**Six-axis robot arm for paint booths**

**Who and why**
- For shops that spray vehicle bodies and large plastic parts, two shifts a day, in solvent vapour.
- Hand spraying there is unhealthy and uneven. Hoses that hang outside an arm drip on wet paint and wear out.

**Work**
- Carries 10 kg, with its centre of mass up to 100 mm ahead of the tool face and 50 mm off its axis.
- Tool face reaches 2.5 m from the base's turning axis.
- Base swings ±135°. The tool tilts 120° from the arm's line in any direction, and turns ±360°.
- Speeds, one axis at a time: 112°/s for the three main axes; 415, 400 and 560°/s for the wrist's roll, bend and tool turn.
- Repeats within 0.5 mm at the tool face.

**Fit**
- Base and turning body stay within a 1 m circle.
- The front 700 mm passes a 220 mm round opening.
- At most 800 kg, for the booth's hoist.
- Floor: four M16 anchors on a 570 mm square.
- Existing applicators: sixteen M6 on a 96 mm circle, 66 mm H7 pilot 6 mm deep, 6 mm dowel.
- A 30 mm bundle of paint hoses reaches the tool without winding round the arm, and is changed without opening any electrical space.

**Safety and surroundings**
- Explosive vapour (IEC 60079); robot safety to ISO 10218.
- Clean air at 5 bar, up to 250 L/min. Ready within 10 minutes of switching on.
- Survives a full-speed run into the end of travel on any main axis. Holds its pose when power fails.
- No silicone.
- The control cabinet stands outside the booth and comes separately.

**Making**
- 300 a year. A premium machine: reliability comes before price, but cost still counts.
- The maker is a machine works with a foundry. It can't bore two distant seats in line, nor grind gear teeth after hardening.

**Design reasoning**

**Reach without weight at the elbow**

The hard pose is the arm stretched out over a car roof. I take a 1,000 mm vertical arm and a horizontal arm of 1,620 mm to the wrist's turning seam, with 277 mm of wrist beyond. The horizontal arm's axis lies 186 mm above the elbow. With the first arm 65° forward and the elbow open to 145°, the tool face is 1,000 sin 65° + 1,897 cos 10° + 186 sin 10° = 2,807 mm out.

The payload alone puts 98 N × 2.9 m = 284 N m on the shoulder. With the weight of the links I estimate 1,660 N m, still to be measured. A 12 N m servo through a cycloidal reducer of 156 at 85% gives 1,590 N m rated, and I allow 4,000 at peak.

The obvious place for the elbow's drive is the elbow. Motor and reducer weigh 41 kg, and out there they would add 41 × 9.81 × 0.906 = 364 N m, about 2,020 in all, which the shoulder drive can't hold continuously. So both drives sit in the turret, coaxial, one on each side. The right one turns a 120 mm crank, and a rod inside the vertical arm passes its motion to the elbow. The rod also hands the horizontal arm's moment, some 650 N m by estimate, straight to drive 3, rated 1,500. That brings motor 2 back within its rating, although the joint itself carries 4% more than that.

At the ends of elbow travel the crank's lever shrinks to 120 cos 47.5° = 81 mm, so the drive's 2,400 N m peak puts 30 kN in the rod. A 35 × 8 mm steel tube buckles at about 139 kN over 1,000 mm.

The base has no weight to lift, only inertia, about 400 kg m² at full reach. Its motor drives a 29:124 gear pair and a hollow reducer of 34.86, together 149:1. A peak of 4,200 N m brings it to 112°/s in about 0.2 s. The reducer is hollow so that cables can rise through the centre, and its own bearing carries the turret.

**Bending a hose, not kinking it**

A wrist with one tilting joint and outside hoses is simple, but the hoses wind and drip. Leading them through a single joint doesn't help: at 120° of bend, with 56 mm of run on each side, the hose's radius is 56/tan 60° = 32 mm. I split the bend between two oblique joints, 35° off the centre line and 112 mm apart. Two tie gears of 68 teeth turn them equally and in opposite senses. The wrist then bends 4 × 35 = 140°, and even there the hose's radius is 56/tan 35° = 80 mm. The gears leave a 52 mm bore, with a 44 mm corrugated liner between hoses and grease.

Motors in the wrist would fill that bore. Three 0.6 kW motors therefore sit in the elbow housing and drive three nested aluminium tubes. Each has a gearhead of 7 and a spur pair of 22:84, so 1.9 N m becomes 51 N m at the tube before losses. Adding up the worst levers, the payload needs at most 30 N m on roll, 40 on bend and 5 on tool turn. The drives are rated 42, 56 and 35. Gearheads of 10 would give more torque, but the bend motor would then have to run at 5,460 rpm to tilt the tool at full speed when it stands at 120°.

**Keeping vapour away from the motors**

Flameproof housings would put thick walls on the moving arm. Instead, fresh air under slight pressure fills turret, foot and elbow housing, 170 L in all. The cabinet supplies 200 L/min, and a flow switch proves 170 at the outlet. Six minutes of that is 1,020 L, or six changes, before power comes on. Two pressure switches watch the overpressure, and a relief valve opens at 15 mbar. Covers are 5 mm aluminium on foam gaskets, with a steel ring at each screw through the foam to set the squeeze.

The paint hoses never enter these rooms: a sealed duct leads them past the motors into the innermost tube. Wrist power and wrist signals cross the shoulder near its axis in air-filled conduits, then pass over a drum at the elbow. In the base, the cables twist 150° over 315 mm, 476° a metre. The link's thin pairs are good for 530, so the margin is small.

**What this works can make true**

At 300 a year a pattern and core box pay, and dies for pieces this large don't. Foot, turret and shoulder hub are ductile iron; both arms, the elbow housing and the domes are A356. Draft is 1.2°, with 2.5 mm of stock on most machined faces. The vertical arm's two 8 mm side walls alone see about 22 MPa at the drive's peak: 4,000 N m over 2 × 8 × 264²/6 mm³. The fork, the bolted foot and fatigue are still to be calculated.

A turret in one casting would need its two shoulder seats bored in line. I make a deck and two cheeks, each bored lying flat. The left reducer alone sets the axis. The right one has 0.6 mm of float in its seat, is centred by the crank, and is tightened last.

Since teeth can't be ground after hardening, the wrist's bevels are cut last, in steel that is already at 450 HB. They will wear sooner than case-hardened teeth; how soon is still open. Shims with 0.025 mm leaves set each mesh. Spur gears are hobbed from 42CrMo4 and induction hardened. Motors, reducers, bearings, seals and switches are bought, though the wrist's needle races are made here.

**Stops**

Polyurethane buffers end each main travel. One takes the base's 770 J, about 4.9 J/cm³; a pair shares the shoulder's 425 J; one takes the elbow's 430 J, or 545 with the arm falling. If a base buffer gives half its 50 mm, the mean force is 31 kN.

**Building and opening it**

The foot is built on a stand, then the base reducer, centre gear, deck and cheeks. The hub goes in with crank and rod already inside it, the reducers enter from both sides, and the vertical arm is lowered over the rod. The horizontal arm is a bench assembly: wrist first, then tubes, the casting slid over them, and the motor plate and gear case pushed onto splines. It bolts to the elbow housing with six M10. Most harnesses and covers come last. Each dome comes off with six screws for its motor, and the main reducers have grease plugs. A shoulder motor takes its brake with it, and the arm would fall. So a plate beside each, glued to the cheek, tells the fitter to hang the horizontal arm from the booth's hoist first.

**Against the brief**

- Payload: met on rated torque as estimated, with about 1,100 N m at most on drive 2 against 1,590; the shoulder relies on the rod's share.
- Reach: met, 2.81 m.
- Swing, tilt, tool turn: met, ±150°, 140°, ±460°.
- Speeds: to be tested. The shoulder motor must run at 112/6 × 156 = 2,910 rpm, while its rated power and torque meet at 1,990. At 2,910 it has 8.2 N m left, or 1,090 N m at the joint, about what the arm's weight alone takes leaning fully back; how long it may run above that must be worked out. The tool-turn motor needs 560/6 × 84/22 × 7 = 2,490 against 3,020. Bend is hardest at large tilts: at 120° its joints, turning at 400°/s, would tilt the tool at only about 260°/s. So they turn at up to 400 × 400/260 = 615°/s, and their motor at 615/6 × 60/43 × 84/22 × 7 = 3,820 rpm. There its 0.6 kW leaves 1.5 N m of the 1.9, or 56 × 1.5/1.9 = 44 N m at the joint, still above the 40 needed.
- Repeatability: missed on reversals as estimated, to be tested on one-way strokes, and my main doubt. I estimate 9 arc minutes of play in the bend axis. Over the 197 mm from first crossing to tool face that is 0.52 mm, so reversals miss the target even if one-way strokes meet it. The bend bevels must be shimmed closer and the bend tube's spline fitted tighter; how far, before they bind, has to be tried. The base adds its own: a reducer's usual 1 arc minute of lost motion is 0.8 mm at 2.81 m, so its maker must be asked for well under 0.6, as the bend's play comes on top.
- 1 m circle: met, about 910 mm swept.
- 220 mm opening: met, 190 mm at the wrist's mounting flange.
- Mass: met, 657.5 kg.
- Floor and tool interfaces: met, four M16 on a 570 mm square; sixteen M6 on 96 mm, a 66 mm pilot 6 mm deep and a 6 mm dowel.
- Hoses: a 30 mm bundle leaves 7 mm a side for the liner's wall and play. They are changed through the open duct: met from the vertical arm to the tool. From the floor up to there it isn't shown: the deck has holes for a guide, but the guide and the slack for ±150° must be drawn. Existing applicators weren't made for this arm and have no guides for it, so the robot brings three, up the back of the vertical arm. Each is a folded stainless strip on two M10 screws, with an arch 36 mm wide and 38 high. The bundle is drawn through, and the screws stay in. Wear at full bend is to be tested.
- Two shifts a day: not shown; the lives of wrist gears, reducers, rod ends and twisting cables must be worked out from a painting cycle.
- Vapour and robot safety: to be tested and certified.
- Air and start-up: met, 200 L/min and six minutes.
- End-of-travel impact: not shown. The buffers' energy limit must come from their maker, and the peak forces on lugs, rod and reducers be calculated with the drives still pushing; then to be tested on the buffers.
- Holding without power: every motor has a spring brake. With the rod's share on drive 3, the shoulder's must hold (1,660 − 650)/156 = 6.5 N m stretched forward and about 7 leaning fully back; to be tested.
- Silicone: met for the seals, which are FKM, NBR or PTFE; greases and sealants must be ordered to match.
- Making limits: met for the turret and the gear teeth; missed at the shoulder hub and at the elbow's ears and fork, which each have two facing bores that are cut from opposite sides. One seat of each pair must become a separate ring, lined up on a mandrel and then clamped; its room has to be worked out. Cost: not costed.

The model that follows doesn't have four of these changes yet: the closer fits in the bend drive, a base reducer with less lost motion, the separate seat rings and the deck's hose guide. All four hold up its release.

design.py (build123d, millimetres) builds the pieces and their assembly, and ends with product, the parts list, where each made piece names the folder of its shop programs. Its other words: bodies: what moves as one, the first standing still; joins: how the copies of a body hold; joints: a tree, each at 0 in the pose drawn; loops: pins that close a linkage; couples: gears, screws, belts and cables; cables: drawn only; order: each copy with the way it comes from, and how far; show: about six seconds of the product at work; stands: false if it is held, hung or bolted down; mounted: what a wall, door or bench holds; yearly: how many are made in a year; spec: the ratings, loads, sizes and flows of such a product; drives: what moves each axis; tools: tool points with their payload; harnesses: wires and cables with their ends, holds and runs, cut to length; tolerances: datums, sizes and fits that matter, by piece. Part 1 of 6:

FILE: design.py
"""Six-axis paint robot with a long horizontal arm and a hollow wrist."""
import math
from collections import namedtuple
from functools import cache

from build123d import *


# ---------------------------------------------------------------- axes and pose
SHOULDER_Z, ARM_LENGTH, ELBOW_OFFSET, FOREARM_LENGTH = 630, 1000, 186, 1620
WRIST_NECK, WEDGE_LENGTH, FLANGE_REACH, OBLIQUE = 80, 112, 85, 35
LEAN, PITCH, WRIST_ROLL, WEDGE_TURN = 39, 5, 52, 45
TURRET_SWING, LEAN_BACK, LEAN_FORWARD, ELBOW_SHUT, ELBOW_OPEN, FLANGE_SWING = 150, 80, 65, 50, 145, 460
ELBOW_ANGLE, ELBOW_MID = 90 - LEAN + PITCH, (ELBOW_SHUT + ELBOW_OPEN) / 2

# ---------------------------------------------------------------- shop sizes
DRAFT, STOCK, LEAD_IN = 1.2, 2.5, 0.5
GASKET_SHEET, GASKET = 3, 2  # closed-cell FKM foam, free and squeezed by a third
GASKET_SPACER = {6: (6.4, 10), 8: (8.4, 13)}  # at each screw a steel ring in the gasket sets the gap and takes the preload
LID_THICK = 5  # the covers of the purged rooms, for the relief valve's 15 mbar
PLAY, TIGHT = 0.02, 0.008  # on the radius: off a pilot, onto a bearing's seat
SLIP, NIP = 0.006, 0.02  # a slim bearing slides on: this much comes off its journal's radius, and its rings are clamped by this much
SHRUNK = 0.025  # on the radius, under a steel ring or sleeve that is pressed
DOWEL_SLIP, DOWEL_POSITION, PILOT_POSITION = 0.03, {3: 0.02, 5: 0.03}, 0.03  # in the wrist: the reamer's oversize for a dowel's free end; the zones of the holes, by size, and of their pilot
SEAL_GRIP = 0.3  # on the diameter of a seal's rubber case
SLOPE = math.tan(math.radians(DRAFT))
THREAD_PITCH = {3: 0.5, 4: 0.7, 5: 0.8, 6: 1, 8: 1.25, 10: 1.5, 12: 1.75, 16: 2, 20: 1.5, 24: 2}
TAP_DRILL = {3: 2.5, 4: 3.3, 5: 4.2, 6: 5, 8: 6.8, 10: 8.5, 12: 10.2, 16: 14, 20: 18.5, 24: 22}
CLEARANCE = {3: 3.4, 4: 4.5, 5: 5.5, 6: 6.6, 8: 9, 10: 11, 12: 13.5, 16: 18}
COUNTERBORE = {5: 10, 6: 11, 8: 15, 10: 18, 12: 20}

# ---------------------------------------------------------------- foot
DRUM_R, DRUM_TOP, DRUM_WALL, PLATE_R, PLATE_TOP = 368, 156, 19, 374, 38
CORNER_R, CORNER_HALF, ANCHOR_SQUARE, FLUTE_R = 442, 38, 570, 52
WELL_R, WELL_FLOOR, WELL_UNDER, COLLAR_R, COLLAR_TOP, FOOT_SEAT = 182, 120, 100, 202, 188, 125
STOP_R, STOP_HALF, STOP_Z, STOP_TOP, TURRET_BUFFER = 255, 35, 212, 244, (63, 50)  # a buffer takes the 770 J of axis 1 at full speed and reach
LUG_ANGLE, OVERRUN = 7, 1.5  # half the stop lug; from the end of a range to its buffer
AIR_Y, SOCKET_Y, AIR_Z, SOCKET_Z, SOCKET_STEP = 360, 376, 112, 78, 56  # flats for the air block and, behind, the sockets
AIR_BLOCK, AIR_SCREW_X, AIR_PORT_X, AIR_RIB = (140, 60, 40), 54, 19, (28, 5)  # each port lies under a rib
AIR_WALL, AIR_BORE, SOCKET_HALF = 22, 13, 130
FOOT_CLAMP_Y, FOOT_CLAMP_Z = 140, 48
SOLE_STOCK, ANCHOR_TOP = 2, 80  # the anchors go on into the floor, and end at it here
FLOOR_R, FLOOR_SEAT, FLOOR_MOUTH_R, FLOOR_BOLTS = 359, 12, 336, 696  # the cover under the foot

# ---------------------------------------------------------------- turret
DECK_SEAT, DECK_UNDER, DECK_FLOOR, DECK_BOSS, MOTOR_SEAT, DECK_TOP = 193, 256, 268, 290, 296, 326
DECK_HALF, DECK_FRONT, DECK_REAR, DECK_WALL, SKIRT_R = 170, -343, 250, 26, 169.5
CHEEK_IN, CHEEK_WEB, CHEEK_SEAT, CHEEK_OUT, CHEEK_RIM = 172, 184, 188, 204, 26
TURRET_BOTTOM, TURRET_FRONT, LEDGE_Z, LEDGE_BACK = 250, -352, 563, (-292, 628)
DOME_Y, DOME_Z, DOME_R, DOME_X, DOME_EDGE, DOME_WALL = -6, 576, 268, 316, 32, 6
BULGE_X, BULGE_BOTTOM, BULGE_STEP, BULGE_EDGE = 418, 210, 338, 20
BULGE_ROOT, BULGE_FACE = (610, 158), (598, 136)  # height of the arch's centre, its radius
DOME_RIM = CHEEK_OUT + GASKET
DOME_SCREWS = [(-300, 412), (212, 360), (212, 590), (165, 725)]
DOME_DIMPLE = (48, 6)  # round the front screw
RIM_SCREWS, DOME_FLANGE, DOME_SEAL = [(-71, 817), (-222, 701)], 14, 8  # screws from inside the cheek; widths of rim and gasket
NOZZLE_AT, ZERO_2, ZERO_3_R = (40, 795), (85, 115), 47  # purge nozzle in each dome; gauge holes of axes 2 and 3
WARNING_PLATE, WARNING_AT = (100, 50, 1), (-130, 400)  # on each cheek, beside the shoulder motor
DISC_R, DISC_X, BOSS_R, BOSS_X = 204, 162, 128, 154
EYE_X, EYE_SEAT = 188, 852
CHEEK_PORT, CHEEK_PORT_D, RIB, RIB_X = (25, 400), 80, 14, 134  # a shelf and two ribs on each cheek bear the covers and locate the lower cross bars
APRON_HALF, APRON_THICK, CROWN_HALF, CROWN_KNEE, CROWN_TOP, CROWN_RISE = 205, 8, 108, 440, 482, 28
BAR, BAR_HALF, BARS = 30, 140, [(TURRET_FRONT + 15, 542), (DECK_FRONT + 15, 447), (DECK_REAR - 15, 447)]
WELL_SEAT = BARS[1][1] + BAR / 2
WELL_Z, WELL_HALF, SHELF_SCREW_X, SHELF_SCREWS = WELL_SEAT + GASKET, DISC_X - 2, 148, (-300, -165, -22, 22, 130, 216)

# ---------------------------------------------------------------- hub and vertical arm; y to the rear, z along the arm
ARM_HALF, ARM_DEEP, ARM_WALL, COVER_THICK = 145, 155, 8, 3
HUB_R, HUB_WINDOW, HUB_SEAT, HUB_TOP, ARM_FLANGE, DRAIN_HALF = 115, 88, 120, 262, 292, 16
HUB_BROW, HUB_BROW_R, HUB_RING, HUB_HOLES_Z, HUB_HOLES_HALF = 38, 20, (46, 5), 82, 64  # the window's upper edge and corners; the ring inside it; the holes over it
ARM_SEAT = ARM_FLANGE - STOCK  # under the washers of the hub bolts
ARM_MOUTH, ARM_KNEE, TIP_R, FORK_HALF, ARM_SEAM = 781, 862, 64, 108, (612, 650)
LIP_HALF, LIP_LENGTH, LIP_ANGLE, LIP_ROOT = 126, 20, 35, ARM_MOUTH + 6  # the front cover's upper edge is folded in
CRANK_R, ROD_X, CRANK_WEB, CRANK_FORK = 120, 44, (65, 86), 10

# ---------------------------------------------------------------- horizontal arm; y up, z forward from the elbow
BOX_HALF, BOX_REAR, BOX_WALL, ROOT, ROOT_FLANGE = 126, -215, 6, 322, 20
ROOT_SEAT, BOX_PAD = ROOT_FLANGE - STOCK, 2  # the flange under its washers; the pad of the far side's cover
EAR_IN, EAR_OUT, EAR_R = 64, 100, 58
TUBE_WALL, RAMP_START, RAMP_END, NOSE_START, NOSE, NOSE_R = 7, 700, 356, 1380, 1518, 94
# Half sections about the tube's axis, from the bottom up: x, y, corner radius.
BOX_FRONT = [(102, -101, 10), (BOX_HALF, -84, 10), (BOX_HALF, 64, 16), (80, 128, 14)]
BOX_BACK = [(102, -101, 10), (BOX_HALF, -82, 10), (BOX_HALF, 98, 22), (104, 112, 24)]
TUBE_ROOT = [(40, -88, 26), (76, -32, 18), (76, 34, 50), (38, 82, 40)]
TUBE_TIP = [(34, -84, 26), (73, -30, 18), (73, 30, 60), (30, 72.5, 50)]
RAMP_TOE = [(30, 20, 9), (48, 40, 9), (48, 62, 12), (30, 76, 12)]
RAMP_HEAD = [(50, 0, 9), (72, 20, 9), (77, 90, 12), (54, 141, 12)]
RAMP_BACK = [(50, 0, 9), (72, 20, 9), (77, 90, 12), (54, 127, 12)]
HEEL_TOE = [(32, -82, 12), (48, -64, 12), (50, -40, 9), (30, -20, 9)]
HEEL_HEAD = [(66, -99, 12), (82, -80, 12), (72, -30, 9), (50, -10, 9)]
VALVE_X, VALVE_BOSSES = 88, [(y, z) for y in (-18, 18) for z in (460, 620)]  # for the paint valves' bracket, on the far side
WRIST_R, NECK_R, BASE_R, WRIST_COLLAR, SNOUT_R = 82.5, 80, 78.5, 35, 65

# ---------------------------------------------------------------- main drives
MOTOR_SQUARE, MOTOR_FLANGE, MOTOR_PILOT, MOTOR_BOLTS, MOTOR_SHAFT, MOTOR_KEY = 176, 16, 114.3, 200, 28, 8  # 180 mm servo flange, DIN 6885 key
MOTOR_STACK, MOTOR_POWER, MOTOR_SIGNAL = (110, 145, 165), (101, 35, 50), (101, 35, 88)  # ends of stator, brake, resolver; sockets
HOLLOW_CARRIER, HOLLOW_CASE, HOLLOW_FLANGE, HOLLOW_HEIGHT, HOLLOW_INNER_BOLTS, HOLLOW_OUTER_BOLTS = 220, 285, 347, 102, 170, 316  # size RV-200C
CARRIER_D, CASE_D, CASE_FLANGE, REDUCER_LENGTH, CARRIER_BOLTS, CASE_BOLTS, CARRIER_BORE = 170, 202, 238, 92, 124, 220, 48  # size RV-160N
ADAPTER_X, ADAPTER_THICK, ADAPTER_R = 210, 30, 124
CASE_FLOAT = 0.6  # the left reducer alone sets the shoulder's axis: the right one is centred by the crank, and then clamped by its twelve bolts (5000 N m by friction)
GEAR_Z, GEAR_WIDTH, GEAR_BORE, GEAR_BOLTS, SLEEVE_D, SLEEVE_FLANGE = 243, 20, 96, 120, 75, 104
Spur = namedtuple("Spur", "module teeth backlash")
CENTRE_GEAR, TURRET_PINION, TUBE_GEAR, WRIST_PINION = Spur(2, 124, 0.1), Spur(2, 29, 0.1), Spur(1.5, 84, 0.03), Spur(1.5, 22, 0.03)
MOTOR_1_Y = -CENTRE_GEAR.module * (CENTRE_GEAR.teeth + TURRET_PINION.teeth) / 2
HOLLOW_RATIO, SHOULDER_RATIO, GEARHEAD_RATIO = 34.86, 156, 7
SHOULDER_TORQUE = 1590  # N m: the motor's 12 through the reducer at 85 %; the reducer is rated 1600
CRANK_BEARING, ELBOW_BEARING, GEAR_BEARING = (150, 190, 20), (40, 68, 19), (70, 90, 10)  # 61830, 32008, 61814: bore, outside, width
CENTRE_BEARING, CENTRE_SEATS = (85, 110, 13), (200, 264)  # 61817, in the reducer's carrier and in the deck
PIN_D, PIN_SHANK, EYE_WIDTH, ROD_D, ROD_WALL, ROD_START = 25, 36, 32, 35, 8, 64
EYE_IN, EYE_OUT, CLEVIS_X, CLEVIS_SPACER, INNER_SEAL = ROD_X - EYE_WIDTH / 2, ROD_X + EYE_WIDTH / 2, 6, 2, (52, 6)
JOURNAL_D, JOURNAL_SEAT, ELBOW_SEAT, ELBOW_SHAFT_END, ELBOW_THREAD, ELBOW_DRUM_R = 50, 131, 92, 144, 13, 40
ELBOW_FLANGE_D, ELBOW_FLANGE_BOLTS, ELBOW_NUT_X = 84, 72, 135

# ---------------------------------------------------------------- end stops of axes 2 and 3
BUFFER, BUFFER_PLATE = (64, 45, 50), 4  # 134 cm3 each: a pair takes axis 2 from full speed (425 J), and one axis 3 (430 J, 545 with the arm's fall)
ARM_STOP_X, FRONT_STOP_R, REAR_STOP_Y, STOP_LUG_THICK = 116, 178, 175, 34
CRANK_STOP_X, CRANK_STOP_R, CRANK_STOP_ANGLE, CRANK_POCKET = 96, 131, 82, (107, 160, 131)  # the pocket's radii, and its floor

# ---------------------------------------------------------------- wrist drives
DRIVE_TUBES, DRIVE_WALL = {4: 110, 5: 90, 6: 70}, {4: 1.5, 5: 2.5, 6: 1.5}  # precision-drawn cylinder tube, bore H11
DUCT_D, DUCT_WALL, DUCT_FACE, DUCT_PILOT, DUCT_FLANGE_R, DUCT_BOLTS = 55, 2, BOX_REAR - 1, 62, 45, 78
DUCT_SEAL, DUCT_WAY, DUCT_NOSE = (DUCT_D, 63, 5), DUCT_D + 1, (1.5, 2.6)  # the seal, the bore of its shoulder, the duct's lead-in of 30 degrees
TUBE_FRONTS, TUBE_SCREWS = {4: -123, 5: -142, 6: -113}, {4: -132, 5: -151, 6: -170}  # from the first crossing
TUBE_SCREW_TURN = {4: 22.5, 5: 67.5, 6: 22.5}
PLATE_THICK, CASE_LENGTH, CASE_ROOM = 20, 81, 56
RETAINER, RETAINER_SEAT, RETAINER_BOLTS, STACK_FLOAT = (121, 146, 2.5), CASE_LENGTH - 3, 136, 0.3
CASE_Z, PLATE_Z = ROOT - CASE_LENGTH, ROOT - CASE_LENGTH - PLATE_THICK
GEAR_CASE_BOLTS, GEAR_CASE_DOWELS, GREASE_WAYS = [(52, 62), (-52, 62), (48, -68), (-48, -68)], [(36, 70), (-62, -52)], [(102, -30), (-102, -30)]
TUBE_GEAR_WIDTH, TUBE_GEAR_HUB = 12, 20
SPLINE_BORES = {4: (14, 33), 5: (14, 25), 6: (14, 25)}  # in the hubs, which stay soft, ahead of the hardened rims
SPLINE_Z = {4: 9, 5: 11, 6: 6}  # the splines enter one after the other, 5 apart: 4, 6, 5
TUBE_GEAR_Z = {n: CASE_Z + 2 + TUBE_GEAR_HUB * (6 - n) for n in DRIVE_TUBES}
SPLINES = {n: Spur(1, teeth, 0.14) for n, teeth in ((4, 102), (5, 82), (6, 60))}  # a sliding fit: errors of pitch and form take about 0.1 of the backlash
SPLINE_TEETH, SPLINE_COLLAR, SPLINE_PIN_Z, SPLINE_LENGTH = 24, 46, 59, 71
PINION_REAR, PINION_FRONT, CASE_BEARING = (25, 37, 7), (25, 42, 9), (110, 126, 8)  # 61805, 61905, slim series
PINION_R, PINION_ANGLES = TUBE_GEAR.module * (TUBE_GEAR.teeth + WRIST_PINION.teeth) / 2, {4: 90, 5: -15, 6: 195}
GEARHEAD_PILOT, GEARHEAD_BOLTS, GEARHEAD_SHAFT, GEARHEAD_KEY, GEARHEAD_LENGTH = 40, 52, 14, 5, 71  # 60 mm planetary gearhead
SMALL_SQUARE, SMALL_PILOT, SMALL_BOLTS, SMALL_STACK, WRIST_SOCKET_Y = 60, 50, 70, (92, 122, 140), 14  # 60 mm servo flange

# ---------------------------------------------------------------- inside the wrist
ROLL_BEARING, SLANT_BEARING, FLANGE_BEARING = (130, 146, 8), (127, 139.7, 6.35), (80, 96, 8)
RING_BEARING, SLEEVE_BEARING, NEST_BEARING = (100, 111, 5), (70, 81, 5), (80, 91, 5)
BEND_CAGE, SLEEVE_CAGE, CAGE_FLOAT = (100, 107, 21), (75, 81, 20), 0.7  # needle rollers close behind the two input bevels
BEND_INNER_RACE, SLEEVE_OUTER_RACE, SLEEVE_INNER_RACE = (97, BEND_CAGE[0] - 2 * SLIP, 22), (SLEEVE_CAGE[1], 84, 22), (SLEEVE_BEARING[0], SLEEVE_CAGE[0] - 2 * SLIP, 45)  # their raceways, 60 HRC
ROLL_SEAT, HUB_4_FACE, HUB_4_BACK, HUB_5_FACE, HUB_5_BACK, SLEEVE_SEAT = -86, -84, -113, -104, -114, -96  # along axis 4, from the first crossing
BEND_CAGE_Z, SLEEVE_CAGE_Z, BEND_WASHER, WRIST_BORE_R = -76, -71.2, 1.2, 26
ROLL_TRACK, FLANGE_TRACK, TRACK_EDGE = (130, 135, 6), (81, 85, 7), 0.3  # hard rings under the lip seals
SHIM_PACK = 0.5  # leaves of 0.025. One pack lies on each side of an outer ring: their difference sets a mesh's backlash, and their sum the nip
SEAM, SEAM_GAP, WEDGE_LIP, WEDGE_FACE, IDLER_FACE, SHIM = 8, 0.6, 3.5, 5, 6.5, 2  # along an oblique axis
RACE_UNDER = WEDGE_LIP - SLANT_BEARING[2]
TIE_UNDER = RACE_UNDER - SHIM_PACK
TIE_R, TIE_BORE_R, TIE_SCREWS, ZERO_5, ZERO_6 = 75, 67.4, range(75, 286, 42), 96, 11.25
SNOUT, SNOUT_RING, FLANGE_JOINT, FLANGE_R, FLANGE_MOUTH_R, TOOL_BOLTS = -68, 6, -58.5, 54, 33, 96
# Bevel rings, stub teeth: count, apex on the axis, pitch line's angle from +z, cone distances, the side the teeth face, first gap in pitches.
Bevel = namedtuple("Bevel", "teeth apex angle inner outer face phase")
CONE, APEX = 44.85, WEDGE_LENGTH / 2 / math.cos(math.radians(OBLIQUE))
BEND_SLEEVE, BEND_RING = Bevel(43, 0, 180 - CONE, 64.5, 70.5, 1, 0), Bevel(60, 0, 180 - CONE - OBLIQUE, 64.5, 70.5, -1, 0)
ROLL_SLEEVE, ROLL_RING = Bevel(33, 0, 180 - CONE, 50.5, 56, 1, 0), Bevel(46, 0, 180 - CONE - OBLIQUE, 50.5, 56, -1, 0)
MIDDLE_RING, TIE_RING = Bevel(52, APEX, 90 + OBLIQUE, 66, 72.5, 1, 0.25), Bevel(68, APEX, 90 + OBLIQUE, 84.5, 90.5, 1, 0.25)
LINER_D, CUFF_FLANGE, TOOL_PILOT, GEAR_DOWEL = 44, 2, 6, (3, 10)
ADDENDUM, DEDENDUM, BEVEL_BACKLASH, TIP_RELIEF, TOOTH_RUN_OUT = 0.8, 1.05, 0.06, 0.02, (1.5, 4)

# ---------------------------------------------------------------- electrics
BOARD, BOARD_Y, BOARD_RISE, BOARD_HOLES = (160, 100, 1.6), 118, 20, [(74, -44), (-74, -44), (74, 22), (-74, 22)]
BATTERY_AT, BATTERY_SCREW_X, BATTERY_SIZE = (-9, 203, DECK_FLOOR), 17, (21, 50)
SWITCH_AT, SWITCH_SCREW_X, SWITCH_SIZE, LOCK_WASHER, EARTH_LUG = (-70, 205, DECK_FLOOR), 32, (46, 40), 0.7, 1
FLOW_SWITCH, FLOW_LEAD = (38, 30, 100), 65  # its diameter, the ends of its body, and where its lead leaves
MANIFOLD_AT, MANIFOLD_PORTS, MANIFOLD_SCREW_X, MANIFOLD_HEIGHT = (62, 205, DECK_FLOOR), {"left": -24, "elbow": -8, "supply": 8, "right": 24}, 42, 28
CONDUIT_BORE, CONDUIT_D, FITTING_HEIGHT = 14, 19.2, 24
TRUNK_LANES = {"wrist signal": (-42, 11.4), "wrist power": (-17, 7.2), "main power": (12, 12), "link": (26, 8.6), "supply": (35, 6)}  # x, bundle
ARM_LANES = {"earth": (-29.5, 3.7), "air": (-3, 6), **{name: (TRUNK_LANES[name][0], CONDUIT_D) for name in ("wrist signal", "wrist power")}}
LANES = TRUNK_LANES | ARM_LANES
TRUNK_CLAMP, ARM_CLAMP, CLAMP_HEIGHT = (-6, 49), (-23, 34), 30  # middle x, half the screw spacing
BRACKET_THICK, BRIDGE_CLAMP_Z, TRAY_CLAMPS, ELBOW_CLAMP_Z, ELBOW_FLOOR = 6, 398, (360, 480, 600), -72, ELBOW_OFFSET - 106
GROMMET_X, GROMMET_HOLE, GROMMET_FLANGE, GROMMET_DEEP, GROMMET_GRIP = -25, (60, 24, 5), 3, 10, 0.5

# ---------------------------------------------------------------- frames
UP, DOWN = Location(), Rot(180, 0, 0)
RIGHT, LEFT = Location(Plane.YZ), Location(Plane(origin=(0, 0, 0), x_dir=(0, -1, 0), z_dir=(-1, 0, 0)))
FRONT, REAR = Location(Plane.XZ), Location(Plane(origin=(0, 0, 0), x_dir=(-1, 0, 0), z_dir=(0, 1, 0)))
SIDE = {1: RIGHT, -1: LEFT}
ON_FLOOR = (Align.CENTER, Align.CENTER, Align.MIN)


def up(z):
    return Pos(0, 0, z)


def spin(angle):
    return Rot(0, 0, angle)


def polar(r, angle):
    return r * math.cos(math.radians(angle)), r * math.sin(math.radians(angle))


def bolt_circle(face, d, count, start=0):
    return [face * spin(start + 360 * k / count) * Pos(d / 2, 0, 0) for k in range(count)]


def spots(face, points):
    return [face * Pos(x, y, 0) for x, y in points]


def radial(z, r, count, start=0):
    return [up(z) * spin(start + 360 * k / count) * RIGHT * up(r) for k in range(count)]


def both(points):
    """Points and their mirror images."""
    return [(side * x, y) for x, y in points for side in (1, -1)]


ARM = up(SHOULDER_Z) * Rot(-LEAN, 0, 0)
FORE = Pos((ARM * up(ARM_LENGTH)).position) * Rot(90 - PITCH, 0, 0)
TUBE_AXIS = Pos(0, ELBOW_OFFSET, 0)
TUBE = FORE * TUBE_AXIS
ROLLED = TUBE * spin(WRIST_ROLL)
SLANT, OTHER_END = Rot(0, OBLIQUE, 0), up(WEDGE_LENGTH) * DOWN
FIRST = ROLLED * up(FOREARM_LENGTH + WRIST_NECK)  # first housing, about the first crossing of axes
WEDGE = FIRST * SLANT * spin(WEDGE_TURN) * SLANT.inverse()
THIRD = WEDGE * OTHER_END * SLANT * spin(WEDGE_TURN) * SLANT.inverse()  # the tool lies toward its -z


# ---------------------------------------------------------------- sketches
def belt(circles, at=UP, inset=0):
    """The face inside a line laid anticlockwise round circles (x, y, r); a negative r is a hollow corner."""
    circles = [(Vector(x, y), r - inset) for x, y, r in circles]
    normals, edges = [], []
    for (a, ra), (b, rb) in zip(circles, circles[1:] + circles[:1]):
        normals.append(math.degrees(math.atan2((b - a).Y, (b - a).X) - math.acos((ra - rb) / (b - a).length)))
    for k, (c, r) in enumerate(circles):
        first, last, (after, r_after) = normals[k - 1], normals[k], circles[(k + 1) % len(circles)]
        sweep = (last - first) % 360 - (360 if r < 0 else 0)
        edges.append(Edge.make_three_point_arc(*(c + Vector(polar(r, first + sweep * t)) for t in (0, 0.5, 1))))
        edges.append(Edge.make_line(c + Vector(polar(r, last)), after + Vector(polar(r_after, last))))
    return at * Face(Wire(edges))


def corners(points):
    """The circles that round an anticlockwise polygon of corners (x, y, r)."""
    circles = []
    for k, (x, y, r) in enumerate(points):
        here = Vector(x, y)
        a, b = ((Vector(*points[i % len(points)][:2]) - here).normalized() for i in (k - 1, k + 1))
        centre = here + (a + b).normalized() * (r / math.sin(math.acos(a.dot(b)) / 2))
        circles.append((centre.X, centre.Y, math.copysign(r, b.cross(a).Z)))
    return circles


def oblong(x0, x1, y0, y1, r):
    return corners([(x0, y0, r), (x1, y0, r), (x1, y1, r), (x0, y1, r)])


def whole(half):
    """A section from its right half; top and bottom rise to the parting line for draft."""
    (x0, y0, _), (x1, y1, _) = half[0], half[-1]
    return corners([(0, y0 - x0 * SLOPE, 90), *half, (0, y1 + x1 * SLOPE, 90), *[(-x, y, r) for x, y, r in half[::-1]]])


def drafted(circles, at, *levels, parting=0, inset=0, slope=SLOPE):
    """Sections for a loft that narrows away from the parting."""
    return [belt(circles, at * up(z), inset + abs(z - parting) * slope) for z in levels]


def polygon(points, at=UP):
    return at * Face(Wire.make_polygon([(x, y, 0) for x, y in points]))


def chamfered(points):
    """A turned half section (r, z), anticlockwise, with a lead-in at each square outer corner; a third number sets its size,
    or, if negative, is the radius of an arc to the next point."""
    out = []
    for k, (r, z, *size) in enumerate(points):
        here = Vector(r, z)
        a, b = (Vector(*points[i % len(points)][:2]) - here for i in (k - 1, k + 1))
        if size and size[0] < 0:
            out.append((r, z, size[0]))
            continue
        lead = size[0] if size else LEAD_IN * (r > 0 and b.normalized().cross(a.normalized()).Z > 0.999 and min(a.length, b.length) > 1.2)
        out += [tuple(here + v.normalized() * lead)[:2] for v in (a, b)] if lead else [(r, z)]
    return out


def half_section(points, at=UP):
    points, edges = chamfered(points), []
    for (r, z, *arc), after in zip(points, points[1:] + points[:1]):
        a, b = Vector(r, z), Vector(*after[:2])
        if arc:
            rise = -arc[0] - math.sqrt(arc[0] ** 2 - (b - a).length ** 2 / 4)
            edges.append(Edge.make_three_point_arc(a, (a + b) / 2 + (b - a).normalized().rotate(Axis.Z, -90) * rise, b))
        else:
            edges.append(Edge.make_line(a, b))
    return at * FRONT * Face(Wire(edges))


def axis_of(at):
    return Axis(at.position, at.z_axis.direction)


# ---------------------------------------------------------------- features
def turn(points, at=UP, mode=Mode.ADD):
    revolve(half_section(points, at), axis_of(at), mode=mode)


def boss(at, r, height, mode=Mode.ADD, slope=SLOPE):
    """A round boss with draft."""
    add(at * Solid.make_cone(r, r - height * slope, height), mode=mode)


def rod(at, d, z0, z1):
    return at * up(z0) * Solid.make_cylinder(d / 2, z1 - z0)


def edges_in(part, at):
    """The edges that lie in a plane."""
    plane = Plane(at)
    return [e for e in part.edges() if all(abs(plane.to_local_coords(e @ t).Z) < 1e-3 for t in (0, 0.3, 0.6))]


def end_draft(z0, z1, half):
    """Trims the ends of a casting that parts at x = 0."""
    rise = half * SLOPE
    extrude(polygon([(0, z0 - rise), (half, z0), (half, z1), (0, z1 + rise), (-half, z1), (-half, z0)], FRONT), 500, both=True, mode=Mode.INTERSECT)


# Machined features. Each lies in the z = 0 plane of "at", whose z points out of the metal; "over" is the stock above it.
Flat = namedtuple("Flat", "name at length width over", defaults=[6])
Bore = namedtuple("Bore", "name at d depth over island fit", defaults=[0, 0, False])
Holes = namedtuple("Holes", "name at d depth tap thread ream bore sunk over countersink", defaults=[0, 0, False, 0, 0, 0, 0])
Rebate = namedtuple("Rebate", "name at land depth over")  # all round the outside of a land
Slot = namedtuple("Slot", "name at length d over")  # the track of a cutter along x


def tapped(name, at, size, thread, through=False):
    return Holes(name, at, TAP_DRILL[size], thread + (5 if through else 3) * THREAD_PITCH[size], size, thread + 2.5 * THREAD_PITCH[size] * through)


def clear(name, at, size, depth, sunk=0, over=0):
    return Holes(name, at, CLEARANCE[size], depth + 1, bore=COUNTERBORE[size] if sunk or over else 0, sunk=sunk, over=over)


def reamed(name, at, d, depth):
    return Holes(name, at, d, depth, ream=True)


def grease_port(name, at, depth):
    """M10, for a screw plug or the nipple of a grease gun."""
    return tapped(name, at, 10, 14)._replace(depth=depth)


def tools_of(cut):
    """The metal that a machined feature takes away."""
    if isinstance(cut, Flat):
        return [cut.at * Pos(-cut.length / 2, -cut.width / 2, 0) * Solid.make_box(cut.length, cut.width, cut.over)]
    if isinstance(cut, Slot):
        return [cut.at * Solid.extrude(belt([(side * cut.length / 2, 0, cut.d / 2) for side in SIDE]), (0, 0, cut.over))]
    if isinstance(cut, Rebate):
        normal = cut.at.z_axis.direction
        return [Solid.extrude(Pos(normal * -cut.depth) * (cut.at * disc(1000) - cut.land).face(), normal * (cut.depth + cut.over))]
    if isinstance(cut, Bore):
        r, inner, lead = cut.d / 2, cut.island / 2, LEAD_IN * cut.fit
        wall = [(r, -lead), (r + lead, 0), (r + lead, cut.over)] if not inner else [(r, cut.over)]
        hub = [(inner - lead, cut.over), (inner - lead, 0), (inner, -lead)] if inner else [(0, cut.over)]
        points, places = [(inner, -cut.depth), (r, -cut.depth), *wall, *hub], [cut.at]
    else:
        r, places = cut.d / 2, cut.at
        points = [(0, -cut.depth), (r, -cut.depth)]
        if cut.tap:
            points, r = points + [(r, -cut.thread), (cut.tap / 2, -cut.thread)], cut.tap / 2
        if cut.bore:
            points, r = points + [(r, -cut.sunk), (cut.bore / 2, -cut.sunk)], cut.bore / 2
        if cut.countersink:
            points, r = points + [(r, r - cut.countersink / 2), (cut.countersink / 2, 0)], cut.countersink / 2
        points += [(r, cut.over), (0, cut.over)]
    tool = Solid.revolve(polygon(dict.fromkeys(points), FRONT), 360, Axis.Z)
    return [at * tool for at in places]


def machine(cuts):
    for cut in cuts:
        add(tools_of(cut), mode=Mode.SUBTRACT, clean=False)


# ================================================================ castings: the skin with its stock, and the room inside
FOOT_PLAN = [c for k in range(4) for c in [(0, 0, PLATE_R), *[(*tuple(Vector(CORNER_R - 14, s * (CORNER_HALF - 14)).rotate(Axis.Z, 45 + 90 * k))[:2], 14) for s in (-1, 1)]]]
ANCHORS = both([(ANCHOR_SQUARE / 2, ANCHOR_SQUARE / 2), (ANCHOR_SQUARE / 2, -ANCHOR_SQUARE / 2)])
STOP_FACE = spin(TURRET_SWING + OVERRUN + LUG_ANGLE - 90) * Pos(STOP_R, TURRET_BUFFER[1], STOP_Z)  # the stop block behind the collar
STOP_FLANK = [(STOP_FACE * Pos(side * STOP_HALF, 0)).position for side in (-1, 1)]
STOP_BLOCK = corners([(p.X, p.Y, 2) for p in STOP_FLANK] + [(-p.X, p.Y, 2) for p in STOP_FLANK[::-1]])
TURRET_STOPS = [spin(side * (TURRET_SWING + OVERRUN + LUG_ANGLE) - 90) * Pos(STOP_R, side * TURRET_BUFFER[1], STOP_Z) * face * Rot(-DRAFT, 0, 0) for side, face in ((1, FRONT), (-1, REAR))]
STOP_LUG = corners([(*polar(STOP_R + out * STOP_HALF, side * LUG_ANGLE - 90), 3) for out, side in ((1, -1), (1, 1), (-1, 1), (-1, -1))])
AIR_PAD = FRONT * Pos(0, AIR_Z, AIR_Y)
SOCKET_PAD = REAR * Pos(0, SOCKET_Z, SOCKET_Y)
SOCKET_WINDOW, SOCKET_RIM = oblong(-SOCKET_HALF, SOCKET_HALF, -32, 32, 12), 25


@cache
def foot_skin():
    with BuildPart() as skin:
        boss(up(-SOLE_STOCK), DRUM_R + 2, DRUM_TOP + SOLE_STOCK)
        fillet(edges_in(skin, up(DRUM_TOP)), 10)
        extrude(belt(oblong(-120, 120, -150, 80, 5), AIR_PAD * up(STOCK) * Rot(-DRAFT, 0, 0)), 20, mode=Mode.SUBTRACT)
        for at in spots(up(PLATE_TOP - 8), ANCHORS):
            boss(at, FLUTE_R, DRUM_TOP, Mode.SUBTRACT, -SLOPE)
        with BuildPart() as plate:
            loft(drafted(FOOT_PLAN, UP, -SOLE_STOCK, PLATE_TOP, parting=-SOLE_STOCK), ruled=True)
            fillet(edges_in(plate, up(PLATE_TOP)), 3)
        loft(drafted(oblong(-SOCKET_HALF - 34, SOCKET_HALF + 34, 310, SOCKET_Y + 2 * STOCK, 6), UP, -SOLE_STOCK, 140, parting=-SOLE_STOCK), ruled=True)
        boss(up(DRUM_TOP), COLLAR_R, COLLAR_TOP - DRUM_TOP)
        loft(drafted(STOP_BLOCK, UP, DRUM_TOP, STOP_TOP, parting=DRUM_TOP, inset=(DRUM_TOP - STOP_Z) * SLOPE), ruled=True)
    return skin.part


@cache
def foot_well():
    with BuildPart() as well:
        turn([(0, FOOT_SEAT + 4 + STOCK), (124, FOOT_SEAT + 4 + STOCK), (130, WELL_FLOOR), (WELL_R - 6, WELL_FLOOR), (WELL_R - 1, WELL_FLOOR + 5), (WELL_R + 1, COLLAR_TOP + 1, 0), (0, COLLAR_TOP + 1, 0)])
    return well.part


@cache
def foot_room():
    with BuildPart() as room:
        top, r, ledge = DRUM_TOP - 14, DRUM_R - DRUM_WALL, FLOOR_SEAT - STOCK
        turn([(0, -10), (FLOOR_R + 3, -10), (FLOOR_R + 3, ledge), (FLOOR_MOUTH_R, ledge), (FLOOR_MOUTH_R, 25), (r, 37), (r, top, 8), (COLLAR_R, top, 8), (COLLAR_R, WELL_UNDER), (0, WELL_UNDER)])
        for at in spots(up(FLOOR_SEAT), ANCHORS):
            boss(at, FLUTE_R + DRUM_WALL, DRUM_TOP, Mode.SUBTRACT)
        with Locations(up(70) * spin(45), up(70) * spin(-45)):  # ribs from the well to the corners
            with Locations((270, 0, 0), (-270, 0, 0)):
                Box(170, 14, 90, align=ON_FLOOR, mode=Mode.SUBTRACT)
        with Locations((0, FOOT_CLAMP_Y, FOOT_CLAMP_Z), (0, -FOOT_CLAMP_Y, FOOT_CLAMP_Z)):
            Box(176, 18, WELL_UNDER + 10 - FOOT_CLAMP_Z, align=ON_FLOOR, mode=Mode.SUBTRACT)
        extrude(belt(oblong(-75, 75, -30, 40, 8), AIR_PAD), -AIR_WALL, mode=Mode.SUBTRACT)
        extrude(belt(SOCKET_WINDOW, SOCKET_PAD * up(10)), -75)
    return room.part


@cache
def deck_skin():
    with BuildPart() as skin:
        loft(drafted(oblong(-DECK_HALF - 4, DECK_HALF + 4, DECK_FRONT - 4, DECK_REAR + 4, 6), UP, DECK_UNDER, DECK_TOP + STOCK, parting=DECK_UNDER), ruled=True)
        with BuildPart(mode=Mode.SUBTRACT) as tray:
            loft(drafted(oblong(DECK_WALL - DECK_HALF, DECK_HALF - DECK_WALL, DECK_FRONT + 14, DECK_REAR - 14, 20), UP, DECK_FLOOR, DECK_TOP + 3, parting=DECK_TOP + 3), ruled=True)
            fillet(edges_in(tray, up(DECK_FLOOR)), 6)
        loft(drafted(oblong(10 - DECK_HALF, DECK_HALF - 10, -135, 176, 6), UP, DECK_UNDER, DECK_BOSS, parting=DECK_UNDER), ruled=True)
        loft(drafted(oblong(-90, 90, MOTOR_1_Y - 90, MOTOR_1_Y + 90, 18), UP, DECK_UNDER, MOTOR_SEAT + STOCK, parting=DECK_UNDER), ruled=True)
        boss(up(DECK_UNDER) * DOWN, SKIRT_R, DECK_UNDER - DECK_SEAT + STOCK)
        boss(Pos(0, MOTOR_1_Y, DECK_UNDER) * DOWN, 48, 32)
        loft(drafted(STOP_LUG, UP, DECK_SEAT - STOCK, DECK_UNDER, parting=DECK_UNDER, inset=(STOP_Z - DECK_UNDER) * SLOPE), ruled=True)
        loft(drafted(oblong(-55, 55, -STOP_R - STOP_HALF - 16, MOTOR_1_Y, 12), UP, DECK_UNDER, DECK_BOSS, parting=DECK_UNDER), ruled=True)
    return skin.part


@cache
def deck_room():  # the gear chamber
    with BuildPart() as room:
        turn([(0, DECK_SEAT - 12), (140, DECK_SEAT - 12), (140, 270, 4), (68, 270), (64, CENTRE_SEATS[1]), (0, CENTRE_SEATS[1])])
        add(rod(Pos(0, MOTOR_1_Y, 0), 74, 234, 269))
    return room.part


def turret_outline(front, bottom, corner=12):
    """The turret's side: a ledge in front of an arch."""
    return [(front + corner, bottom + corner, corner), (DOME_Y + DOME_R - corner, bottom + corner, corner), (DOME_Y, DOME_Z, DOME_R), (*LEDGE_BACK, -18), (front + corner, LEDGE_Z - corner / 2, corner)]


# The seats of the buffers of axis 2, in the turret's middle plane
FRONT_STOP = up(SHOULDER_Z) * Rot(LEAN_FORWARD + OVERRUN, 0, 0) * Pos(0, -HUB_R - BUFFER[2], FRONT_STOP_R) * Rot(-90, 0, 0)
REAR_STOP = Pos(0, REAR_STOP_Y, WELL_SEAT)
FRONT_LUG_X, REAR_LUG_X, REAR_LUG_HALF = ARM_STOP_X - BUFFER[0] / 2 - 2, ARM_STOP_X - BUFFER[0] / 2 - 14, 38


@cache
def cheek_skin():
    outline, axis = turret_outline(TURRET_FRONT - 3, TURRET_BOTTOM), RIGHT * Pos(0, SHOULDER_Z, CHEEK_WEB)
    front, pad, rear = TURRET_FRONT + CHEEK_RIM, DECK_TOP + 2, DOME_Y + DOME_R - CHEEK_RIM + 8
    pocket = [(front + 14, pad + 14, 14), (rear - 14, pad + 14, 14), (DOME_Y, DOME_Z, DOME_R - CHEEK_RIM + 8), (*LEDGE_BACK, -36), (front + 14, LEDGE_Z - 14, 14)]
    rim = CHEEK_OUT + STOCK
    with BuildPart() as skin:
        loft(drafted(outline, RIGHT, CHEEK_IN, CHEEK_WEB, rim, parting=CHEEK_WEB), ruled=True)
        fillet(edges_in(skin, RIGHT * up(CHEEK_IN)), 6)
        with BuildPart(mode=Mode.SUBTRACT) as hollow:
            loft(drafted(pocket, RIGHT, CHEEK_WEB, rim + 1, parting=rim + 1, slope=2 * SLOPE), ruled=True)
            fillet(edges_in(hollow, RIGHT * up(CHEEK_WEB)), 4)
        with BuildPart() as disc:
            boss(axis * DOWN, DISC_R, CHEEK_WEB - DISC_X)
            fillet(edges_in(disc, RIGHT * up(DISC_X)), 8)
        boss(axis * DOWN, BOSS_R, CHEEK_WEB - BOSS_X)
        boss(axis, BOSS_R, CHEEK_SEAT + STOCK - CHEEK_WEB)
        loft(drafted(oblong(DECK_FRONT, DECK_REAR, DECK_UNDER + 3, DECK_TOP - 2, 6), RIGHT, DECK_HALF - STOCK, CHEEK_WEB, parting=CHEEK_WEB), ruled=True)
        for at in spots(RIGHT * up(CHEEK_WEB), BARS[1:] + [(BARS[0][0] + 4, BARS[0][1])]):
            boss(at, 15, rim - CHEEK_WEB)
        for at in spots(RIGHT * up(CHEEK_WEB), DOME_SCREWS + RIM_SCREWS):
            boss(at, 15, rim - CHEEK_WEB)
        for seat, x, half, below in ((FRONT_STOP, FRONT_LUG_X, 25, 130), (REAR_STOP, REAR_LUG_X, REAR_LUG_HALF, 142)):  # a lug for each buffer, and a rib behind it
            loft(drafted(oblong(-half, half, -STOP_LUG_THICK, STOCK + 2, 4), seat * RIGHT, x, CHEEK_WEB, parting=CHEEK_WEB), ruled=True)
            loft(drafted(oblong(-16, 16, -below, 100, 12), seat * RIGHT, CHEEK_WEB, CHEEK_OUT - 2, parting=CHEEK_WEB), ruled=True)
        proud, low = STOCK + 1, WELL_SEAT - BAR
        front, rear, top = DECK_FRONT - proud, DECK_REAR + proud, WELL_SEAT + proud
        bar_pads = [oblong(TURRET_FRONT - 3, TURRET_FRONT + BAR, BARS[0][1] - 15, BARS[0][1] + 15.7, 2), oblong(DECK_FRONT, DECK_FRONT + BAR, low, WELL_SEAT, 2), oblong(DECK_REAR - BAR, DECK_REAR, low, WELL_SEAT, 2)]
        frame = corners([(y, z, 2) for y, z in ((front, top), (front, DECK_TOP - 12), (DECK_FRONT + RIB, DECK_TOP - 12), (DECK_FRONT + RIB, WELL_SEAT - RIB),
                                                (DECK_REAR - RIB, WELL_SEAT - RIB), (DECK_REAR - RIB, DECK_TOP - 12), (rear, DECK_TOP - 12), (rear, top))])
        for sections, x in ((bar_pads, BAR_HALF - STOCK), ([frame], RIB_X)):  # seats for cross bars and covers
            for section in sections:
                loft(drafted(section, RIGHT, x, CHEEK_WEB, parting=CHEEK_WEB), ruled=True)
        loft(drafted(oblong(-20, 20, EYE_SEAT - 44, EYE_SEAT + STOCK, 5), RIGHT, CHEEK_IN - 2, CHEEK_WEB, rim, parting=CHEEK_WEB), ruled=True)
        for at, r in ((axis, 97), (RIGHT * Pos(*CHEEK_PORT, CHEEK_WEB), CHEEK_PORT_D / 2)):
            turn([(0, -40), (r + 7, -40, 0), (r + 6.5, -27.5), (r + 1, -24), (r, 0), (r + 1.5, 40, 0), (0, 40)], at, Mode.SUBTRACT)
    return skin.part


DOME_OUTLINE = turret_outline(TURRET_FRONT, TURRET_BOTTOM, 18)


@cache
def dome_body(wall=0):
    """The right dome, or with a wall the room inside it."""
    def arch(z, r):
        return [(40 - r, 140, 40), (r - 40, 140, 40), (0, z, r)]

    rim = CHEEK_OUT - STOCK - wall
    with BuildPart() as dome:
        loft([belt(turret_outline(TURRET_FRONT - 1, 0, 16), RIGHT * up(rim), wall),
              belt(turret_outline(TURRET_FRONT + 6, 0, 50), RIGHT * up(DOME_X - wall), wall + 7)], ruled=True)
        fillet(edges_in(dome, RIGHT * up(DOME_X - wall)), DOME_EDGE - wall)
        loft([belt(arch(*BULGE_ROOT), RIGHT * up(DOME_X - wall), wall), belt(arch(*BULGE_FACE), RIGHT * up(BULGE_X - wall), wall)], ruled=True)
        fillet(edges_in(dome, RIGHT * up(BULGE_X - wall)), BULGE_EDGE - wall)
        shoulder = next(f for f in dome.faces() if f.inner_wires())
        fillet(shoulder.inner_wires()[0].edges(), 14 + wall)
        low, drop, step = TURRET_BOTTOM + wall, BULGE_BOTTOM + wall, BULGE_STEP + wall
        extrude(polygon([(180, -50), (430, -50), (430, drop + 2), (step, drop), (step, low + 3), (180, low - 0.5)], FRONT), 500, both=True, mode=Mode.SUBTRACT)
        if wall:
            for at in spots(RIGHT * up(DOME_X), DOME_SCREWS):
                boss(at * DOWN, 15, DOME_X - rim, Mode.SUBTRACT, 3 * SLOPE)
            boss(RIGHT * Pos(*DOME_SCREWS[0], DOME_X) * DOWN, DOME_DIMPLE[0] / 2 + wall, DOME_DIMPLE[1] + wall, Mode.SUBTRACT, 3 * SLOPE)
            extrude(belt(DOME_OUTLINE, RIGHT * up(rim), -10) - belt(DOME_OUTLINE, RIGHT * up(rim), DOME_FLANGE), DOME_RIM + 4 - rim, dir=(1, 0, 0), mode=Mode.SUBTRACT)
            for at in spots(RIGHT * up(rim), RIM_SCREWS):
                boss(at, 15, CHEEK_OUT + 28 - rim, Mode.SUBTRACT)
    return dome.part


APRON_FACE = FRONT * up(-TURRET_FRONT)


def facets(half, bottom, knee, top, clip, r):
    """An outline of the apron's crown, with its upper corners clipped."""
    right = [(half, bottom, r), (half, knee, r), (half - clip, top, r)]
    return corners(right + [(-x, z, r) for x, z, r in right[::-1]])


@cache
def apron_skin():
    with BuildPart() as skin:
        loft([belt(facets(APRON_HALF - 6, TURRET_BOTTOM + 2, CROWN_KNEE - 22, LEDGE_Z - 4, 18, 9), APRON_FACE * up(APRON_THICK)),
              belt(facets(CROWN_HALF, TURRET_BOTTOM + 16, CROWN_KNEE, CROWN_TOP, 18, 12), APRON_FACE * up(APRON_THICK + CROWN_RISE))], ruled=True)
        loft(drafted(oblong(-APRON_HALF, APRON_HALF, TURRET_BOTTOM, LEDGE_Z, 4), APRON_FACE, 0, APRON_THICK, slope=4 * SLOPE), ruled=True)
    return skin.part


@cache
def apron_room():
    with BuildPart() as room:
        mouth = facets(168, TURRET_BOTTOM + 12, CROWN_KNEE + 28, LEDGE_Z - 34, 26, 20)
        loft([belt(mouth, APRON_FACE * up(-5)), belt(mouth, APRON_FACE * up(APRON_THICK + 1)),
              belt(facets(CROWN_HALF, TURRET_BOTTOM + 22, CROWN_KNEE, CROWN_TOP, 18, 12), APRON_FACE * up(APRON_THICK + CROWN_RISE - 7))], ruled=True)
    return room.part


def beside_stop(side, angle, points):
    """Points (along the radius, across it) about a buffer of axis 3 that stands at an angle from the rear; side is 1 for the upper one."""
    return [(*tuple(Vector(r, side * across).rotate(Axis.Z, side * angle))[:2], 3) for r, across in points[::side]]


CRANK_STOPS = [RIGHT * spin(side * CRANK_STOP_ANGLE) * Pos(CRANK_STOP_R, side * BUFFER[2] / 2, CRANK_STOP_X) * Rot(side * 90, 0, 0) * spin(90) for side in SIDE]


def hub_lugs(mode):  # behind the buffers of axis 3
    x, seat = CRANK_STOP_X - BUFFER[0] / 2, BUFFER[2] / 2
    for side in SIDE:
        extrude(belt(corners(beside_stop(side, CRANK_STOP_ANGLE, [(98, seat), (154, seat), (140, seat + 40), (82, seat + 40)])), RIGHT * up(x)), CRANK_POCKET[2] - x, dir=(1, 0, 0), mode=mode)

@cache
def hub_skin():
    rear = [(HUB_R + 2, 0, 1), (141, 130, 30), (153, 212, 40), (ARM_DEEP + 2, 236, 40), (ARM_DEEP + 2, HUB_TOP + 5, 5)]  # it comes down flat on the rear buffers
    upper = corners([*rear, (-146, HUB_TOP + 5, 5), (-146, 228, 10), (-HUB_R - 2, 214, 12), (-HUB_R - 2, 0, 1)])[1:-1]
    with BuildPart() as skin:
        loft(drafted([(0, 0, HUB_R + 2), *upper], RIGHT, -ARM_HALF, 0, ARM_HALF), ruled=True)
        hub_lugs(Mode.ADD)
        boss(LEFT * up(ARM_HALF) * DOWN, CARRIER_D / 2 - 3, ARM_HALF - HUB_SEAT - STOCK, Mode.SUBTRACT, 3 * SLOPE)
    return skin.part


ARM_THROAT = oblong(-78, 78, -104, 144, 10)  # the way for rod and cables


@cache
def hub_room():
    with BuildPart() as room:
        extrude(belt(corners([(-104, -165, 5), (175, -165, 5), (175, 226, 5), (80, 226, 5), (80, 140, 5), (-104, 140, 5)]), RIGHT), HUB_WINDOW, both=True)
        extrude(belt(oblong(-HUB_WINDOW, HUB_WINDOW, -165, HUB_BROW, HUB_BROW_R), FRONT * up(90)), 45)
        boss(RIGHT * up(-HUB_WINDOW), *HUB_RING, Mode.SUBTRACT, 1)
        with BuildPart() as box:
            extrude(belt(oblong(-132, 132, -104, 122, 14), up(138)), HUB_TOP - 28 - 138)
            fillet(edges_in(box, up(138)) + edges_in(box, up(HUB_TOP - 28)), 6)
        extrude(belt(ARM_THROAT, up(120)), HUB_TOP - 105)
        add(rod(RIGHT, 172, HUB_WINDOW - 2, ARM_HALF + 10))
        inner, outer, floor = CRANK_POCKET
        with BuildPart():  # the crank's fingers swing in a pocket between their buffers
            with BuildSketch(Plane.YZ.offset(HUB_WINDOW - 30)):
                lower, upper = (beside_stop(side, CRANK_STOP_ANGLE, [(outer + 10, BUFFER[2] / 2), (inner - 30, BUFFER[2] / 2)]) for side in (-1, 1))
                add(polygon([p[:2] for p in (*lower, (outer + 10, -outer), (outer + 10, outer), *upper)]))
                Circle(outer, mode=Mode.INTERSECT)
                add(polygon([(60, 60), (outer, 60), (outer, 128), (105, 128), (105, 145), (60, 145)]))
                Circle(inner, mode=Mode.SUBTRACT)
            extrude(amount=floor - HUB_WINDOW + 30)
        hub_lugs(Mode.SUBTRACT)
    return room.part


ARM_SIDE = [(-ARM_DEEP, HUB_TOP, 5), (ARM_DEEP - 3, HUB_TOP, 5), (ARM_DEEP - 28, ARM_KNEE - 8, 30), (0, ARM_LENGTH, TIP_R + 3), (15 - ARM_DEEP, ARM_MOUTH - 4, 20)]
ARM_WINDOW = oblong(-108, 108, 330, 738, 24)


@cache
def arm_skin():
    with BuildPart() as skin:
        loft(drafted(ARM_SIDE, RIGHT, -ARM_HALF, 0, ARM_HALF), ruled=True)
        for side in (1, -1):  # bevels beside the front cover
            extrude(polygon([(side * (ARM_HALF - 11), -ARM_DEEP - 10), (side * (ARM_HALF + 5), -ARM_DEEP - 10), (side * (ARM_HALF + 5), 46 - ARM_DEEP)]), ARM_LENGTH, dir=(0, 0, 1), mode=Mode.SUBTRACT)
    return skin.part


@cache
def arm_room():
    inner, top = ARM_HALF - ARM_WALL, ARM_LENGTH + 80
    with BuildPart() as room:
        extrude(belt(corners([(-118, -142, 6), (118, -142, 6), (inner, -118, 6), (inner, 146, 10), (-inner, 146, 10), (-inner, -118, 6)]), up(ARM_FLANGE)), ARM_MOUTH + 20 - ARM_FLANGE)
        fillet(edges_in(room, up(ARM_FLANGE)), 4)
        fork = [(inner, ARM_MOUTH, 8), (inner, 895, 12), (FORK_HALF, 935, 12), (FORK_HALF, top, 4)]
        extrude(belt(corners(fork + [(-x, z, r) for x, z, r in fork[::-1]]), FRONT), ARM_DEEP + 12, both=True)
        extrude(belt(ARM_THROAT, up(HUB_TOP - 15)), 60)
        extrude(belt(oblong(-DRAIN_HALF, DRAIN_HALF, 130, ARM_DEEP + 12, 2), up(HUB_TOP - 15)), 21)  # a drain at the rear
        extrude(belt(ARM_WINDOW, FRONT * up(130)), 40)
    return room.part


ROD_PIN = polar(CRANK_R, -(180 - ELBOW_MID))  # y, z in the elbow housing
BOX_MOUTH = [(70, -88, 10), (84, -66, 8), (116, -62, 8), (116, 22, 8), (92, 38, 8), (72, 76, 12), (42, 86, 6), (40, 120, 6)]
BOX_SIDE = Pos(-BOX_HALF - BOX_PAD, ELBOW_OFFSET, -30) * LEFT
BOX_WINDOW = oblong(-54, 54, -100, 100, 16)
CHIN_FACE = ELBOW_CLAMP_Z - 9 - GROMMET_FLANGE  # a closed chin between the ears takes the cables in
CHIN, BOX_SLOT = Pos(GROMMET_X, ELBOW_FLOOR - CLAMP_HEIGHT / 2, CHIN_FACE), oblong(-57, 4, -185, CHIN_FACE - 8, 4)
DUCT = TUBE_AXIS * up(DUCT_FACE) * DOWN


def grommet_hole(at=UP, inset=0):
    length, width, r = GROMMET_HOLE
    return belt(oblong(-length / 2, length / 2, -width / 2, width / 2, r), at, inset)


@cache
def elbow_box(wall=0):
    side = corners([(40, BOX_REAR, 20), (238, BOX_REAR, 50), (300, -140, 110), (330, 150, 200), (330, ROOT + 80, 20), (40, ROOT + 80, 20)])
    with BuildPart() as box:
        loft([belt(whole(BOX_BACK), TUBE_AXIS * up(BOX_REAR - 10), wall), belt(whole(BOX_FRONT), TUBE_AXIS * up(ROOT - 22 if wall else ROOT + 6), wall)], ruled=True)
        loft(drafted(side, RIGHT, -BOX_HALF - 5, 0, BOX_HALF + 5, inset=wall), ruled=True, mode=Mode.INTERSECT)
    return box.part


@cache
def elbow_skin():
    ears = [(0, 0, EAR_R), (ROD_PIN[0], ROD_PIN[1], 38), (52, BOX_REAR + 46, 40), (90, BOX_REAR + 12, 6), (90, 236, 6), (-30, 178, -112)]
    with BuildPart() as skin:
        add(elbow_box())
        add(rod(DUCT * spin(90), 2 * DUCT_FLANGE_R + 2, -9, 8))
        end_draft(BOX_REAR - 1.5, ROOT + STOCK, BOX_HALF + 2)
        loft(drafted(ears, RIGHT, -EAR_OUT, 0, EAR_OUT), ruled=True)
        loft(drafted(BOX_WINDOW, BOX_SIDE, -BOX_PAD - 4, STOCK, parting=STOCK, inset=-20, slope=-2 * SLOPE), ruled=True)
    return skin.part


@cache
def elbow_room():
    with BuildPart() as room:
        extrude(belt(oblong(-EAR_IN, EAR_IN, -80, ELBOW_FLOOR, 3), up(BOX_REAR - 10)), 480)
        extrude(belt([(*ROD_PIN, 34), (100, ROD_PIN[1] - 40, 6), (100, ROD_PIN[1] + 24, 6)], RIGHT * up(ROD_X - 39)), 22, mode=Mode.SUBTRACT)  # clevis
        extrude(belt(oblong(-EAR_OUT, 11, 46, ELBOW_FLOOR + 20, 6), up(CHIN_FACE)), -108, mode=Mode.SUBTRACT)
        extrude(grommet_hole(CHIN * up(2)), -16)
        add(elbow_box(BOX_WALL))
        add(rod(DUCT, 2 * DUCT_FLANGE_R + 2, -17, 0), mode=Mode.SUBTRACT)
        add(rod(DUCT, DUCT_PILOT - 2 * STOCK - 1, -20, 12))
        extrude(belt(whole(BOX_MOUTH), TUBE_AXIS * up(ROOT - 40)), 55)
        extrude(belt(BOX_WINDOW, BOX_SIDE, -20), -13, mode=Mode.SUBTRACT)
        extrude(belt(BOX_WINDOW, BOX_SIDE * up(-17)), 27)
        extrude(belt(BOX_SLOT, FRONT * up(-105)), 53)
    return room.part
